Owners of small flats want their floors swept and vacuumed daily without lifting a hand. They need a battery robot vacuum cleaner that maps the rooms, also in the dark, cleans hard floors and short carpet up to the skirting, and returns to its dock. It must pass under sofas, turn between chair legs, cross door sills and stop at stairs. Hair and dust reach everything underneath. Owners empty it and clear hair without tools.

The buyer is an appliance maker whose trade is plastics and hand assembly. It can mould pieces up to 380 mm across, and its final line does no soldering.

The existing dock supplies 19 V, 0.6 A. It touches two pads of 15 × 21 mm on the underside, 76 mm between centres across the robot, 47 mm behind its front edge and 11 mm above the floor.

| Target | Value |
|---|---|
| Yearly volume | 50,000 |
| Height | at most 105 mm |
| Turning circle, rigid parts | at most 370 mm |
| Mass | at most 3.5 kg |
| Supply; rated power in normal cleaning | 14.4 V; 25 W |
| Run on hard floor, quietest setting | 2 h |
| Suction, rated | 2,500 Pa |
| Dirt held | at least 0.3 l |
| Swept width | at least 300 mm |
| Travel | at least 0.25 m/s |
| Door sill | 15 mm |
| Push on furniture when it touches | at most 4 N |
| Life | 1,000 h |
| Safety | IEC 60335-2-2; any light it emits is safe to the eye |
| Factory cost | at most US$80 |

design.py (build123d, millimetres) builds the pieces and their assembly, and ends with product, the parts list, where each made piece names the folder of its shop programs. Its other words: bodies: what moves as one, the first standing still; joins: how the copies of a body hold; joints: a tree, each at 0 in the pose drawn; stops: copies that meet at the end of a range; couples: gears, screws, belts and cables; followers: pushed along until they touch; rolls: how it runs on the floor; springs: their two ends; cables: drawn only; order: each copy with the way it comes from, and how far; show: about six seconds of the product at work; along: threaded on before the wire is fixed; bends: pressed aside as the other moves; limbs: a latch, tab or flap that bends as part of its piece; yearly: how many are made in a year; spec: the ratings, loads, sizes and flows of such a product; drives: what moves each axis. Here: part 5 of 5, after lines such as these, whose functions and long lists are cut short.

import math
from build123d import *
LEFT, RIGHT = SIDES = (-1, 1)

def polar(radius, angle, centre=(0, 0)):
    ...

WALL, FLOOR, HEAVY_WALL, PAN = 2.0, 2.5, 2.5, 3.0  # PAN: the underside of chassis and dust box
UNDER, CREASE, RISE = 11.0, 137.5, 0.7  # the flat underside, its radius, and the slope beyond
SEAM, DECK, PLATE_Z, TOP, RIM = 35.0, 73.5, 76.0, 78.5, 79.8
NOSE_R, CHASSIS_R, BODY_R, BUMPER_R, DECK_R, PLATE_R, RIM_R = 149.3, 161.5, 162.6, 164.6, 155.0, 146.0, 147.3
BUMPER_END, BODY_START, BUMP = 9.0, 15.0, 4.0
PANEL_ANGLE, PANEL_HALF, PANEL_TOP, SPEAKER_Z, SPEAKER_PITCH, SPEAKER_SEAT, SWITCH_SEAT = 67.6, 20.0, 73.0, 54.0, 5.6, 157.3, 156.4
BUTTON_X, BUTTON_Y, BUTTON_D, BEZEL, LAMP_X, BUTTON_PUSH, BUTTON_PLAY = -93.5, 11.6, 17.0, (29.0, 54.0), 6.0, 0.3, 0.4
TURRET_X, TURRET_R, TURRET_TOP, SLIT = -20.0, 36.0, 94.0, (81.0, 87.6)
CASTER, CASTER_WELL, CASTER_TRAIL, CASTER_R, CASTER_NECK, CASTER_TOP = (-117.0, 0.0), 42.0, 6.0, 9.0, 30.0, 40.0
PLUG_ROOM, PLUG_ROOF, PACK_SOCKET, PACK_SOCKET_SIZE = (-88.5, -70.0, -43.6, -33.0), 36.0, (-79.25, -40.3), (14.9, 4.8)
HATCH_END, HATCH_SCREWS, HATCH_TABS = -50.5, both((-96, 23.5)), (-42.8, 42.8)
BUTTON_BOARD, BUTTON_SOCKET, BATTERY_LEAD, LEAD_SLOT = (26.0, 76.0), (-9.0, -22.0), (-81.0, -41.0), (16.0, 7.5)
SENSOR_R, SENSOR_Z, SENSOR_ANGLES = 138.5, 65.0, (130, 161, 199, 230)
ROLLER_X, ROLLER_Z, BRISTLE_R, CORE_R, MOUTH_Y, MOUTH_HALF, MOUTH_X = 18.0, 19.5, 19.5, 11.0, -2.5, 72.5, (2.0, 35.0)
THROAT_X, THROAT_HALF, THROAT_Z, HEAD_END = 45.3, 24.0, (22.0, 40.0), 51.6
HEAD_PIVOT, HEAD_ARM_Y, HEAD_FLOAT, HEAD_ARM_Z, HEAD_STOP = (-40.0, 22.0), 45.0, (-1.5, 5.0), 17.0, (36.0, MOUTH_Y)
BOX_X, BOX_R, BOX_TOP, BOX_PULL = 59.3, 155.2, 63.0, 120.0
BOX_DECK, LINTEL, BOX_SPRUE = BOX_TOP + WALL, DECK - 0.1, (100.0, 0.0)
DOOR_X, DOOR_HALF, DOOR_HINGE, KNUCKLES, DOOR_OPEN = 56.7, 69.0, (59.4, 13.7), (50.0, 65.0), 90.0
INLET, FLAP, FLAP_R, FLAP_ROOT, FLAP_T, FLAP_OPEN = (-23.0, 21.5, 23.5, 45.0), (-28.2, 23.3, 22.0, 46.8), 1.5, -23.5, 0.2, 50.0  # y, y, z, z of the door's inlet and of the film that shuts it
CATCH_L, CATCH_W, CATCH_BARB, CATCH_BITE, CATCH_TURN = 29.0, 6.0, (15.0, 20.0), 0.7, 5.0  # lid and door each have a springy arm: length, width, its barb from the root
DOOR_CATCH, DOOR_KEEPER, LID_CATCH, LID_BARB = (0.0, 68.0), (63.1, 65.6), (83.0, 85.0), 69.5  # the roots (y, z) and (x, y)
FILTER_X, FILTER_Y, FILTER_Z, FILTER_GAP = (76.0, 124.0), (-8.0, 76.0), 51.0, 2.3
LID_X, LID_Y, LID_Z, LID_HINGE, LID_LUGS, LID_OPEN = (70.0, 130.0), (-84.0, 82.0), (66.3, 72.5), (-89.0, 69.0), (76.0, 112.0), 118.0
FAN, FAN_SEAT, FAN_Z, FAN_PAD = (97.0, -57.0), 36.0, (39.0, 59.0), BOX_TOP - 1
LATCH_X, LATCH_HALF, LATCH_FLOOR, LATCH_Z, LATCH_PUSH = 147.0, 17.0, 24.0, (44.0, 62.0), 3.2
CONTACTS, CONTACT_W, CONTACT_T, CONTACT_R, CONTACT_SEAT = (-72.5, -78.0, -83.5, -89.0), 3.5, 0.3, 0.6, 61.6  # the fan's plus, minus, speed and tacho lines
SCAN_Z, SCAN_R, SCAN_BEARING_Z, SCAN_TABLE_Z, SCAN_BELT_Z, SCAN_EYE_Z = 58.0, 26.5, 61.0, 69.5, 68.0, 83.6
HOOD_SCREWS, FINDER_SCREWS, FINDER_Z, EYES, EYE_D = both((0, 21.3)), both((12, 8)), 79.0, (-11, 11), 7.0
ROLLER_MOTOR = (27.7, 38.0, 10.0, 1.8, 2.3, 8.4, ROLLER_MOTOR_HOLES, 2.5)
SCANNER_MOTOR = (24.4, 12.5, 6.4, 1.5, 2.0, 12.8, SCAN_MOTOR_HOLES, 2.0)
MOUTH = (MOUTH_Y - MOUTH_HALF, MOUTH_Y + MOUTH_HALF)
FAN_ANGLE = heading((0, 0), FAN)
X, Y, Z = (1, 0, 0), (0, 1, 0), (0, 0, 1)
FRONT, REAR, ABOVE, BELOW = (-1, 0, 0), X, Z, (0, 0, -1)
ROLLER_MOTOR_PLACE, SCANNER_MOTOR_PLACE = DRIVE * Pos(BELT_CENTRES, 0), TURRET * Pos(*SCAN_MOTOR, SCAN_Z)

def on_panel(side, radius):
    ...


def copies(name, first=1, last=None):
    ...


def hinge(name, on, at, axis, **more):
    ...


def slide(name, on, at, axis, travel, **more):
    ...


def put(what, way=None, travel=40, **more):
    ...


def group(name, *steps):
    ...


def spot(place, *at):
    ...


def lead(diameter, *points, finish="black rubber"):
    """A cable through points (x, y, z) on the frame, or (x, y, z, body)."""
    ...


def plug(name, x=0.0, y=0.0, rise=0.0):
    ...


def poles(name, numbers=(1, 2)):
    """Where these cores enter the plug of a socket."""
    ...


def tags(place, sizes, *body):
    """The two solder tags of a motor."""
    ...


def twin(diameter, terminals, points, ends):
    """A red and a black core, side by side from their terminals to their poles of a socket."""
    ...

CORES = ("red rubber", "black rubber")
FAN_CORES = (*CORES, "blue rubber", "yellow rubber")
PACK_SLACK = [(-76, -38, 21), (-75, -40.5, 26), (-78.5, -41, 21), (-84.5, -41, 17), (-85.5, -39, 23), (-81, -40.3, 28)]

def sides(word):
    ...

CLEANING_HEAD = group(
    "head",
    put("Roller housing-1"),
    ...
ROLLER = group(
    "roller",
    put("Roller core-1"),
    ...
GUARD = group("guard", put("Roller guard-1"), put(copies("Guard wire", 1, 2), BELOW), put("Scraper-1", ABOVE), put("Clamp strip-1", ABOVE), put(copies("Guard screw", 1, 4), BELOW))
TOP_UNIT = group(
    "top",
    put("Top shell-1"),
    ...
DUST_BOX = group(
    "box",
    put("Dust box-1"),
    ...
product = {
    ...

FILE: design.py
    "joins": [
        *sides("joins"),
        *[[piece, "Chassis-1", "stake"] for piece in copies("Charging pad", 1, 2)],  # their tabs are folded over cold
        *[[piece, "Chassis-1", "press"] for piece in copies("Cliff sensor", 1, 5)],
        *[[piece, "Chassis-1", "clamp"] for piece in copies("Contact spring", 1, len(CONTACTS))],
        *[[piece, "Dust box-1", "clamp"] for piece in copies("Contact plate", 1, len(CONTACTS))],
        *[[piece, "Dust box-1", "press"] for piece in copies("Door pin", 1, 2)],
        *[[piece, "Box deck-1", "press"] for piece in copies("Lid pin", 1, 2)],
        *[[piece, "Roller guard-1", "stake"] for piece in copies("Guard wire", 1, 2)],  # their ends are clinched over cold
        *[[piece, "Roller core-1", "glue"] for piece in copies("Bristle row", 1, 2)],
        *[[piece, "Button board-1", "solder"] for piece in copies("Tact switch", 1, 2)],
        ["Battery pad-1", "Chassis-1", "glue"],
        ["Caster stem-1", "Caster fork-1", "press"],
        ["Caster axle-1", "Caster fork-1", "press"],
        ["Battery socket-1", "Chassis-1", "snap"],
        ["Throat bellows-1", "Chassis-1", "snap"],
        ["Roller blades-1", "Roller core-1", "overmould"],
        ["Inlet gasket-1", "Chassis-1", "glue"],
        ["Caster stem-1", "Chassis-1", "snap"],  # the fingers only keep the stem from dropping out; it turns in them
        ["Motor pulley-1", "Roller motor rotor-1", "press"],
        ["Roller bearing inner ring-1", "Roller pulley-1", "press"],
        ["Roller bearing outer ring-1", "Belt cover-1", "press"],
        ["Roller plug-1", "Roller core-1", "weld"],
        ["Roller pin-1", "Roller plug-1", "press"],
        ["Roller guard-1", "Roller housing-1", "snap"],
        ["Top plate-1", "Top shell-1", "snap"],
        ["Speaker-1", "Speaker panel-1", "glue"],
        ["Power switch-1", "Switch panel-1", "snap"],
        ["Scanner bearing outer ring-1", "Scanner base-1", "snap"],
        ["Scanner bearing inner ring-1", "Scanner turntable-1", "snap"],
        ["Link sender-1", "Scanner base-1", "glue"],
        ["Link receiver-1", "Scanner turntable-1", "glue"],
        ["Light gate encoder-1", "Scanner base-1", "glue"],
        ["Scanner pulley-1", "Scanner motor rotor-1", "press"],
        ["Box fascia-1", "Dust box-1", "weld"],
        ["Lid gasket-1", "Box deck-1", "glue"],
        ["Door gasket-1", "Box door-1", "glue"],
        ["Inlet flap-1", "Box door-1", "glue"],
        ["Filter gasket-1", "Pleated filter-1", "glue"],
        ["Fan gasket-1", "Dust box-1", "glue"],
        ["Fan gasket-2", "Box deck-1", "glue"],
    ],
    "joints": [
        *sides("joints"),
        hinge("caster", "frame", (*CASTER, CASTER_NECK), Z),
        hinge("caster roller", "caster", (CASTER[0] + CASTER_TRAIL, 0, CASTER_R), (0, -1, 0)),
        hinge("head", "frame", (HEAD_PIVOT[0], 0, HEAD_PIVOT[1]), (0, -1, 0), range=list(HEAD_FLOAT), holds_by="load", lifted=True),
        hinge("roller", "head", (ROLLER_X, 0, ROLLER_Z), (0, -1, 0)),
        hinge("roller rotor", "head", spot(ROLLER_MOTOR_PLACE, 0, 0, 0), (0, -1, 0)),
        hinge("scanner", "frame", (TURRET_X, 0, SCAN_BEARING_Z), Z),
        hinge("scanner rotor", "frame", spot(SCANNER_MOTOR_PLACE, 0, 0, 0), Z),
        slide("bumper", "frame", (-BUMPER_R, 0, SEAM), REAR, BUMP),  # it floats on its ledges, and also swings when it is hit on one side
        *[{**slide(name, "frame", (BUTTON_X, side * BUTTON_Y, TOP), BELOW, BUTTON_PUSH), "range": [-BUTTON_PLAY, BUTTON_PUSH]} for name, side in (("home button", LEFT), ("start button", RIGHT))],
        slide("box", "frame", (BOX_X, 0, SEAM), REAR, BOX_PULL, comes_out=True, after={"latch": LATCH_PUSH}, holds_by=["Box latch-1", "Top shell-1"]),
        hinge("fan", "box", (*FAN, FAN_Z[0]), Z),
        slide("latch", "box", (LATCH_X, 0, LATCH_Z[0]), BELOW, LATCH_PUSH),
        hinge("lid", "box", (sum(LID_X) / 2, *LID_HINGE), X, range=[0, LID_OPEN], after={"latch": LATCH_PUSH, "box": BOX_PULL, "lid catch": CATCH_TURN}, holds_by=["Box lid-1", "Box deck-1"]),
        hinge("door", "box", (DOOR_HINGE[0], 0, DOOR_HINGE[1]), (0, -1, 0), range=[0, DOOR_OPEN], after={"latch": LATCH_PUSH, "box": BOX_PULL, "door catch": CATCH_TURN}, holds_by=["Box door-1", "Box deck-1"]),
    ],
    "limbs": [
        {"name": "lid catch", "of": "Box lid-1", "box": [[LID_CATCH[0] + 1, LID_CATCH[1] - 0.5, BOX_DECK], [LID_CATCH[0] + CATCH_L + 1, LID_CATCH[1] + 4, DECK]], "at": [LID_CATCH[0], LID_CATCH[1] + WALL / 2, LID_BARB], "axis": list(BELOW), "range": [0, CATCH_TURN]},
        {"name": "door catch", "of": "Box door-1", "box": [[DOOR_X - 1, DOOR_CATCH[0] + 0.5, DOOR_CATCH[1] - 0.5], [70, DOOR_CATCH[0] + CATCH_L + 1, DECK]], "at": [DOOR_X + CATCH_W / 2, DOOR_CATCH[0], DOOR_CATCH[1] + WALL / 2], "axis": list(FRONT), "range": [0, CATCH_TURN]},
        {"name": "inlet flap", "of": "Inlet flap-1", "box": [[DOOR_X, FLAP_ROOT, FLAP[2] - 1], [DOOR_X + 2 * WALL, FLAP[1] + 1, FLAP[3] + 1]], "at": [DOOR_X + WALL + FLAP_T / 2, FLAP_ROOT, sum(FLAP[2:]) / 2], "axis": list(BELOW), "range": [0, FLAP_OPEN]},
    ],
    "stops": [
        *sides("stops"),
        {"joint": "head", "at": HEAD_FLOAT[0], "between": ["Roller housing-1", "Chassis-1"]},
        {"joint": "head", "at": HEAD_FLOAT[1], "between": ["Roller housing-1", "Top shell-1"]},
        *[{"joint": "bumper", "at": end, "between": ["Bumper strip-1", "Chassis-1"]} for end in (0, BUMP)],
        *[{"joint": name, "at": -BUTTON_PLAY, "between": [f"Button-{k}", "Button bezel-1"]} for k, name in ((1, "home button"), (2, "start button"))],
        *[{"joint": name, "at": BUTTON_PUSH, "between": [f"Tact plunger-{k}", f"Tact switch-{k}"]} for k, name in ((1, "home button"), (2, "start button"))],
        {"joint": "box", "at": 0, "between": ["Box door-1", "Chassis-1"]},
        {"joint": "lid", "at": LID_OPEN, "between": ["Box lid-1", "Box deck-1"]},
        {"joint": "latch", "at": 0, "between": ["Latch washer-1", "Dust box-1"]},
        {"joint": "latch", "at": LATCH_PUSH, "between": ["Box latch-1", "Dust box-1"]},
    ],
    "couples": [
        *sides("couples"),
        {"follows": "roller rotor", "drive": "roller", "between": ["Motor pulley-1", "Roller pulley-1"], "belt": "Roller belt-1"},
        {"follows": "scanner rotor", "drive": "scanner", "between": ["Scanner pulley-1", "Scanner turntable-1"], "belt": "Scanner belt-1"},
    ],
    "followers": sides("followers"),
    "rolls": {"along": list(FRONT), "wheels": [["left wheel", "Tyre-1"], ["right wheel", "Tyre-2"], ["caster roller", "Caster roller-1"]]},
    "bends": [*[[f"Contact spring-{k}", f"Contact plate-{k}"] for k in range(1, len(CONTACTS) + 1)], ["Throat bellows-1", "Chassis-1"]],  # the bellows' far end stays in the bay's wall, and its fold takes up the head's float
    "springs": [
        *sides("springs"),
        {"copy": "Latch spring-1", "from": ["box", [LATCH_X, 0, LATCH_FLOOR + WALL]], "to": ["latch", [LATCH_X, 0, LATCH_Z[0]]]},
    ],
    "drives": [
        *sides("drives"),
        {"joint": "roller", "by": ["Roller motor-1", "Roller motor rotor-1"], "rated": 0.04, "peak": 0.15, "speed": 7800},
        {"joint": "scanner", "by": ["Scanner motor-1", "Scanner motor rotor-1"], "rated": 0.003, "peak": 0.01, "speed": 1800},
        {"joint": "fan", "by": ["Fan-1", "Fan impeller-1"], "rated": 0.007, "peak": 0.015, "speed": 108000},
    ],
    # Supply rails:
    #   DOCK    19 V 0.6 A from the two pads to the charger, which needs no controller: 0.5 A up to 16.8 V, a tenth of it into a flat pack, none when the pack is hot or full
    #   VBAT    14.4 V through the 6.3 A fuse and the power switch: 5.9 A with every load at its peak, 3.1 A on carpet at the highest fan level
    #   +5V     1 A from the step-down converter, which the pack or the dock feeds: scanner motor, and through a switch range finder, light gate and speech amplifier
    #   +3V3    0.4 A from the regulator: controller, gyroscope, encoders, infrared sensors, buttons, and through a switch the navigation computer with its Wi-Fi
    # Loads, each on the socket of its name; the 12 V motors are chopped down from VBAT:
    #   wheel motors 0.3 A, limited to 1 A, on a bridge each; their Hall encoders and lift switches share the socket
    #   fan 1.4 A through a resettable fuse and the box's contacts, set by its PWM line and watched on its tacho line
    #   roller 0.5 A, 1.9 A peak, and side brushes 0.1 A, on a low-side MOSFET and a shunt each; a jammed side brush also trips its resettable fuse
    #   cliff, obstacle and bumper sensors and the dock receiver on the controller's inputs; each sensor has a plug of its own
    #   speaker on the amplifier. There is no brake and no stop button: the power switch cuts all drives
    # The top shell's leads lie in its clips; they are plugged in through its windows once it is screwed down
    "cables": [
        *sides("cables"),
        *[lead(1.4, (-76 + 2 * end, -34.3, 19), *[(x + end, y + end, z) for x, y, z in PACK_SLACK], (PACK_SOCKET[0] + 5 * pole, PACK_SOCKET[1], PLUG_ROOF - 3), finish=colour) for end, pole, colour in zip((-0.8, 0.8), SIDES, CORES)],
        *twin(1.4, [(PACK_SOCKET[0] + 5 * end, PACK_SOCKET[1], PLUG_ROOF + 9) for end in SIDES], [(-79, -41, 53), (-78, BATTERY_LEAD[1], 60), (-75, -39, 66), (-68.5, -32, 69.3)], poles("battery", (1, 5))),
        lead(2.4, (54, 131, 54), (50.5, 123, 57), (44, 114, 66), (36, 104, 69), (36, 96, 69), (35, 62, 69), (22, 41, 69), (-4, 37.5, 69), (-12, 37.5, 69), (-36, 38, 69), (-44, 38, 69), (-56, 31, 69), (-58.5, 18, 70.8), (-59, -4, 71), plug("switch", 1, 1, 4), plug("switch")),
        *twin(1.4, tags(ROLLER_MOTOR_PLACE, ROLLER_MOTOR, "head"), [(-4, 36.5, 51), (-14, 35, 49.5), (-28, 34, 51), (-42, 35, 57), (-53, 33, 61.5), (-58, 30.5, 66), plug("roller", 2, 0.5, 3)], poles("roller")),
        *twin(1.2, [spot(on_panel(LEFT, SPEAKER_SEAT), end * 4, 0, -6) for end in SIDES], [(55.5, -134, 54.5), (51, -125, 57), (44, -114, 66), (36, -104, 68.8), (36, -96, 68.8), (22, -76, 68.8), (-6, -72, 68.8), (-14, -72, 68.8), (-42, -70, 68.8), (-55, -47, 68.8), (-56.7, -38, 68.8), (-59, -24, 70.5), (-60, -8, 70)], poles("speaker")),
        *[lead(1.4, (53.5, y, 56.6), (45, y + 1, 57), (20, y / 3 - 45, 57), (-20, y / 4 - 54.5, 59), (-50, y / 4 - 53, 65), (-64, y / 4 - 53, 68.5), end, finish=colour) for y, end, colour in zip(CONTACTS, poles("fan", (1, 2, 3, 4)), FAN_CORES)],
        *[lead(1.4, (61.7, y, 56.6, "box"), (64, y, 51, "box"), (65, y / 2 - 43, 36, "box"), (72, y / 4 - 61.5, 27, "box"), (84, y / 4 - 50, 21.6, "box"), finish=colour) for y, colour in zip(CONTACTS, FAN_CORES)],
        *twin(1, tags(SCANNER_MOTOR_PLACE, SCANNER_MOTOR), [(-26, -44, 41), (-34, -37, 42), (-41, -33, 48), (-46, -34, 60), (-56, -30, 66), (-58, -12, 67), (-59, 8, 68.5), plug("scanner", 1.5, 3, 3)], poles("scanner", (6, 7))),
        lead(2.6, (TURRET_X, 0, SCAN_Z - 2), (-25, 0, 51), (-38, 0, 51), (-48, 0, 56.2), (-54.5, 1, 58), (-56, 2, 65), (-60, 4, 69), *poles("scanner", [2])),
        lead(2.6, *[(TURRET_X + x, 0, z, "scanner") for x, z in ((5, SCAN_TABLE_Z + 2 * WALL), (10, 75.5), (16.5, 76.5), (18.5, 82), (16, 86), (12, FINDER_Z + 5))]),
        lead(1.2, (TURRET_X, 29.5, 61.5), (-24, 33.5, 62), (-42, 33, 64), (-56, 29, 66), (-59, 18, 68), plug("scanner", 1, 2, 2.5), *poles("scanner", [4])),
        lead(1.4, (-118, 29, 14.4), (-120, 29.5, 30), (-129, 31, 46), (-135, 29, 58), (-133, 26, 67), plug("charge", -2, -1, 3), *poles("charge", [1]), finish=CORES[0]),
        lead(1.4, (-118, -29, 14.4), (-117, -28, 36), (-111, -12, 50), (-111, 14, 51), (-124, 30, 52), (-135.5, 31, 58), (-133, 27, 68), plug("charge", -2, 1, 3), *poles("charge", [2])),
        lead(1.6, (-149, 0, 37.2), (-146.5, 0, 43), (-139, -8, 47), (-135, -16, 53), (-134, -19, 62), (-131, -21, 68), plug("front cliff", -1, 0, 3), plug("front cliff")),
        lead(1.2, (7 - SENSOR_R, 0, 63.3), (-127.5, -2, 66), (-121, -16, 68), (-122, -38, 68.5), plug("left sensors", -5, 1, 2.5), plug("left sensors", -5)),
        lead(2.6, (-106.5, BUTTON_SOCKET[1], 69), (-112, BUTTON_SOCKET[1], 70), (-117, -27, 71), (-115, -35, 71), plug("buttons", 0, 0.5, 3.5), plug("buttons")),
    ],
    "order": [
        put("Chassis-1"),
        put(copies("Charging pad", 1, 2), BELOW),
        put([*copies("Cliff sensor", 1, 5), *copies("Contact spring", 1, len(CONTACTS))], ABOVE, 60),
        group("caster", put("Caster fork-1"), put("Caster stem-1", ABOVE), put("Caster roller-1", BELOW), put("Caster axle-1", Y)),
        put("Battery socket-1", BELOW),
        *sides("order"),
        CLEANING_HEAD,
        put("@head", ABOVE, 90),  # with the bellows pressed flat; its lip is then drawn through the port from the bay
        put(copies("Pivot strap", 1, 2), ABOVE, 60),
        put(copies("Strap screw", 1, 4), ABOVE, 60),
        put("Inlet gasket-1", REAR),
        put("Main board-1", ABOVE),
        put(copies("Board screw", 1, 4), ABOVE),
        DUST_BOX,
        put("@box", REAR, BOX_PULL),
        TOP_UNIT,
        put("@top", ABOVE, 60),
        put(copies("Shell screw", 1, 8), BELOW, 60),
        put(copies("Button", 1, 2), ABOVE),
        put("Button bezel-1", ABOVE),
        put("Top plate-1", ABOVE),
        group("bumper", put("Bumper-1"), put(copies("Bumper spring", 1, 2), REAR), put("Bumper window-1", BELOW, 50)),
        put("@bumper", FRONT, 190),
        put("Bumper strip-1", BELOW),
        put(copies("Bumper screw", 1, 8), BELOW),
        put("Battery pad-1", BELOW, 60),
        put("Battery-1", BELOW, 60),
        put("Battery hatch-1", turn={"at": [HATCH_END, 0, UNDER], "axis": [0, -1, 0], "angle": 12}, path=[[-4, 0, -1], [0, 0, -30]]),
        put(copies("Hatch screw", 1, 2), BELOW),
        ROLLER,
        put("@roller", turn={"at": [ROLLER_X, MOUTH[1] + WALL, ROLLER_Z - 4], "axis": list(X), "angle": 10}, path=[[0, -6, -1], [0, 0, -50]]),
        GUARD,
        put("@guard", BELOW),
        put("@caster", BELOW, 50),
        *sides("last"),
    ],
    "show": [
        {"move": {"scanner": 720, "fan": 1440}, "seconds": 1},
        {"move": {"roll": 280, "scanner": 2880, "fan": 7200, "roller": 2160, "left side brush": 1080, "right side brush": 1080}, "seconds": 3, "steady": True},
        {"move": {"roll": 290, "bumper": BUMP, "scanner": 3060, "left side brush": 1170, "right side brush": 1170}, "seconds": 0.3},
        {"move": {"roll": 150, "bumper": 0, "scanner": 4320, "fan": 10080, "roller": 3240, "left side brush": 1800, "right side brush": 1800}, "seconds": 1.7},
    ],
    "spec": {
        "size": [328, 330, TURRET_TOP], "grams": 3000, "volts": 14.4, "watts": 25, "run_hours": 2,  # the 2 hours are on a hard floor at the lowest of the three fan levels: fan 6 W, wheels 3, roller 3.6, side brushes 1.4, electronics 4
        "flows": [  # from the floor to the filter, and from the filter through the fan to the grille
            {"of": "air", "bar": 0.025, "in": [THROAT_X - 2, MOUTH_Y, sum(THROAT_Z) / 2], "out": [sum(FILTER_X) / 2, sum(FILTER_Y) / 2, FILTER_Z - 6], "open": {"inlet flap": FLAP_OPEN}, "bore": 12},
            {"of": "air", "bar": 0.025, "in": [sum(FILTER_X) / 2, sum(FILTER_Y) / 2, LID_Z[0] + 2], "out": [*polar(BOX_R + 2, FAN_ANGLE), sum(FAN_Z) / 2], "bore": 3},
        ],
    },
}
